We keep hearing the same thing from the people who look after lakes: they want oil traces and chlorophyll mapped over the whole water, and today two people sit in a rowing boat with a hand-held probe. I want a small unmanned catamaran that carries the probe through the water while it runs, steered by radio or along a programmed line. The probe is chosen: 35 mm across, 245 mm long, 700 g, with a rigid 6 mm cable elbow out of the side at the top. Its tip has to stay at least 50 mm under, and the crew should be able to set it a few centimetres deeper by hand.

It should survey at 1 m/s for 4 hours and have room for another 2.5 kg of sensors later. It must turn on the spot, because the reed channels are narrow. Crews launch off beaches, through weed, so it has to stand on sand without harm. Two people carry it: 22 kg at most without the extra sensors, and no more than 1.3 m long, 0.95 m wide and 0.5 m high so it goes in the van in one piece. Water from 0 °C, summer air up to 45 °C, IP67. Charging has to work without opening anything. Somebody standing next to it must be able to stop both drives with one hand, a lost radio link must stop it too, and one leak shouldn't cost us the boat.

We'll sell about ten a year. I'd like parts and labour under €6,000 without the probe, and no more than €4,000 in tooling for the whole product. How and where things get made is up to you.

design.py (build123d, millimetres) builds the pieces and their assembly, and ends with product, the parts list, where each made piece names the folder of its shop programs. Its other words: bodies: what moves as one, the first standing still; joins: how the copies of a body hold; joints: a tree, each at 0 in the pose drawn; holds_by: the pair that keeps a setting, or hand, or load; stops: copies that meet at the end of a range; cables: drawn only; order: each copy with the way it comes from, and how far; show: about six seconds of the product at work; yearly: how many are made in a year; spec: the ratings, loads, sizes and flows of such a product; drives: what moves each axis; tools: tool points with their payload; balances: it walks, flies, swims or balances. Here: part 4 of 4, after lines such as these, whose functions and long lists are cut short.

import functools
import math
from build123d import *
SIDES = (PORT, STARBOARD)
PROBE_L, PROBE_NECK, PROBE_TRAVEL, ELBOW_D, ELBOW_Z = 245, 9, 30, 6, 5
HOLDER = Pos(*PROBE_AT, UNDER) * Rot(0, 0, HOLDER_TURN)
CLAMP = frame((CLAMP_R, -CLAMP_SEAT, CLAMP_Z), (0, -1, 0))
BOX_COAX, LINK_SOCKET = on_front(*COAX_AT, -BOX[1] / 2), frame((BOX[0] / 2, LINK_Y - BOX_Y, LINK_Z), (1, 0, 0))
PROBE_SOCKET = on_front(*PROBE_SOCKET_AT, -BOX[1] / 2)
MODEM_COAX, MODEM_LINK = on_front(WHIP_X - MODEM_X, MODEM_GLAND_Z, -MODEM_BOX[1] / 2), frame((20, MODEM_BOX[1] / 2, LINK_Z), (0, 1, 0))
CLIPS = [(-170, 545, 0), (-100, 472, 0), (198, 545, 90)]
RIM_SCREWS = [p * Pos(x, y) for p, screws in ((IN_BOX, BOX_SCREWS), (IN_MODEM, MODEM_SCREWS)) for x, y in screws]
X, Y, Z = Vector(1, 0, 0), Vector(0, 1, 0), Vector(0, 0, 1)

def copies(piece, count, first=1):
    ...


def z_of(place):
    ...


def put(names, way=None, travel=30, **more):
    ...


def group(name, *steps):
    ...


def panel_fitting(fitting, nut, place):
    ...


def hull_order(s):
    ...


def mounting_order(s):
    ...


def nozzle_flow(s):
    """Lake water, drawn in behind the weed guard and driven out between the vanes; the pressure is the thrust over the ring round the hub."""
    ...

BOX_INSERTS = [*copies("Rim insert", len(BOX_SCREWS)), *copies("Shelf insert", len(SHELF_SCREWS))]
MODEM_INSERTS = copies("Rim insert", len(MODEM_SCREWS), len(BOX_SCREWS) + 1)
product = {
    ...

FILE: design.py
    "order": [
        *(step for s in SIDES for step in hull_order(s)),
        group("shelf", put("Board shelf-1"), put([*copies("Board standoff", 4), *copies("Computer standoff", 4)], -Z),
              put(["Main board-1", "Computer-1", "Autopilot-1", "Control receiver-1", "Satellite receiver-1"], Z), put([*copies("Board screw", 4), *copies("Computer screw", 4)], Z)),
        group("box", put("Electronics box-1"), put(BOX_INSERTS, Z, 70),
              put("Gland nut-3", path=[30 * Z, 20 * Y, -30 * X, 70 * Z]), put(copies("Cable gland", 3), -Y), put("Gland nut-1", Y, 20), put("Gland nut-2", path=[24 * Y, -30 * X, 60 * Z]),
              *panel_fitting("Socket-3", "Socket nut-3", PROBE_SOCKET), *panel_fitting("Socket-5", "Socket nut-5", LINK_SOCKET), *panel_fitting("Coax socket-1", "Coax nut-1", BOX_COAX),
              put("Gland plug-1", -Y), put("Membrane vent-3", Y), put("@shelf", Z, 70), put(copies("Shelf screw", 4), Z, 70), put("Box gasket-1", Z)),
        group("modem", put("Modem housing-1"), put(MODEM_INSERTS, Z), put("Cable gland-4", Y), put("Gland nut-4", path=[-22 * Y, -20 * X, 60 * Z]), *panel_fitting("Coax socket-2", "Coax nut-2", MODEM_COAX),
              put("Membrane vent-4", Y), put("Telemetry modem-1", Z, 80), put("Modem gasket-1", Z)),
        group("post", put("Antenna post-1"), put(["Post seal ring-1", "Post seal lip-1"], -Z)),
        put("Bridge-1"), put("@post", Z),
        put(["Whip antenna-1", "Control whip antenna-1", "Coax socket-3", "Tether stud-1", "Stop button-1", "Socket-4", "Cable cowl-1"], Z),
        put(["Post nut, thread lock-1", *copies("Whip nut", 2), "Coax nut-3", "Tether nut-1", "Button nut-1", "Socket nut-4", *copies("Cable clip", len(CLIPS))], -Z),
        put(["Satellite antenna-1", "Socket cap-3", "Coax plug-3"], Z),
        put("Probe holder-1", -Z), put(copies("Holder screw", 4), Z), put("Probe spacer-1", -Z, 105),
        put("@box", -Z, 40), put("@modem", -Z), put(copies("Rim washer", len(RIM_SCREWS)), Z), put(copies("Rim screw", len(RIM_SCREWS)), Z),
        put(["Probe plug-1", *copies("Coax plug", 2)], -Y, 20), put("Link plug-1", X, 20),
        *(step for s in SIDES for step in mounting_order(s)),
        put("Probe-1", -Z, 105), put("Clamp nut-1", -z_of(HOLDER * CLAMP)), put("Clamp screw-1", z_of(HOLDER * CLAMP), 45),
    ],
    "show": [
        {"move": {"probe depth": PROBE_TRAVEL}, "seconds": 1},
        {"move": {"port propeller": 1080, "starboard propeller": -1080}, "seconds": 2, "steady": True},
        {"move": {"port propeller": 1800, "starboard propeller": -360}, "seconds": 1.2, "steady": True},
        {"move": {"port propeller": 2520, "starboard propeller": -1080}, "seconds": 1.2, "steady": True},
        {"move": {"probe depth": 0}, "seconds": 1},
    ],
    "spec": {"grams": 17600, "volts": 14.8, "watts": 80, "run_hours": 4, "ip": 67, "use": "outdoor, wet", "celsius": [0, 45],
             "flows": [nozzle_flow(s) for s in SIDES]},
}
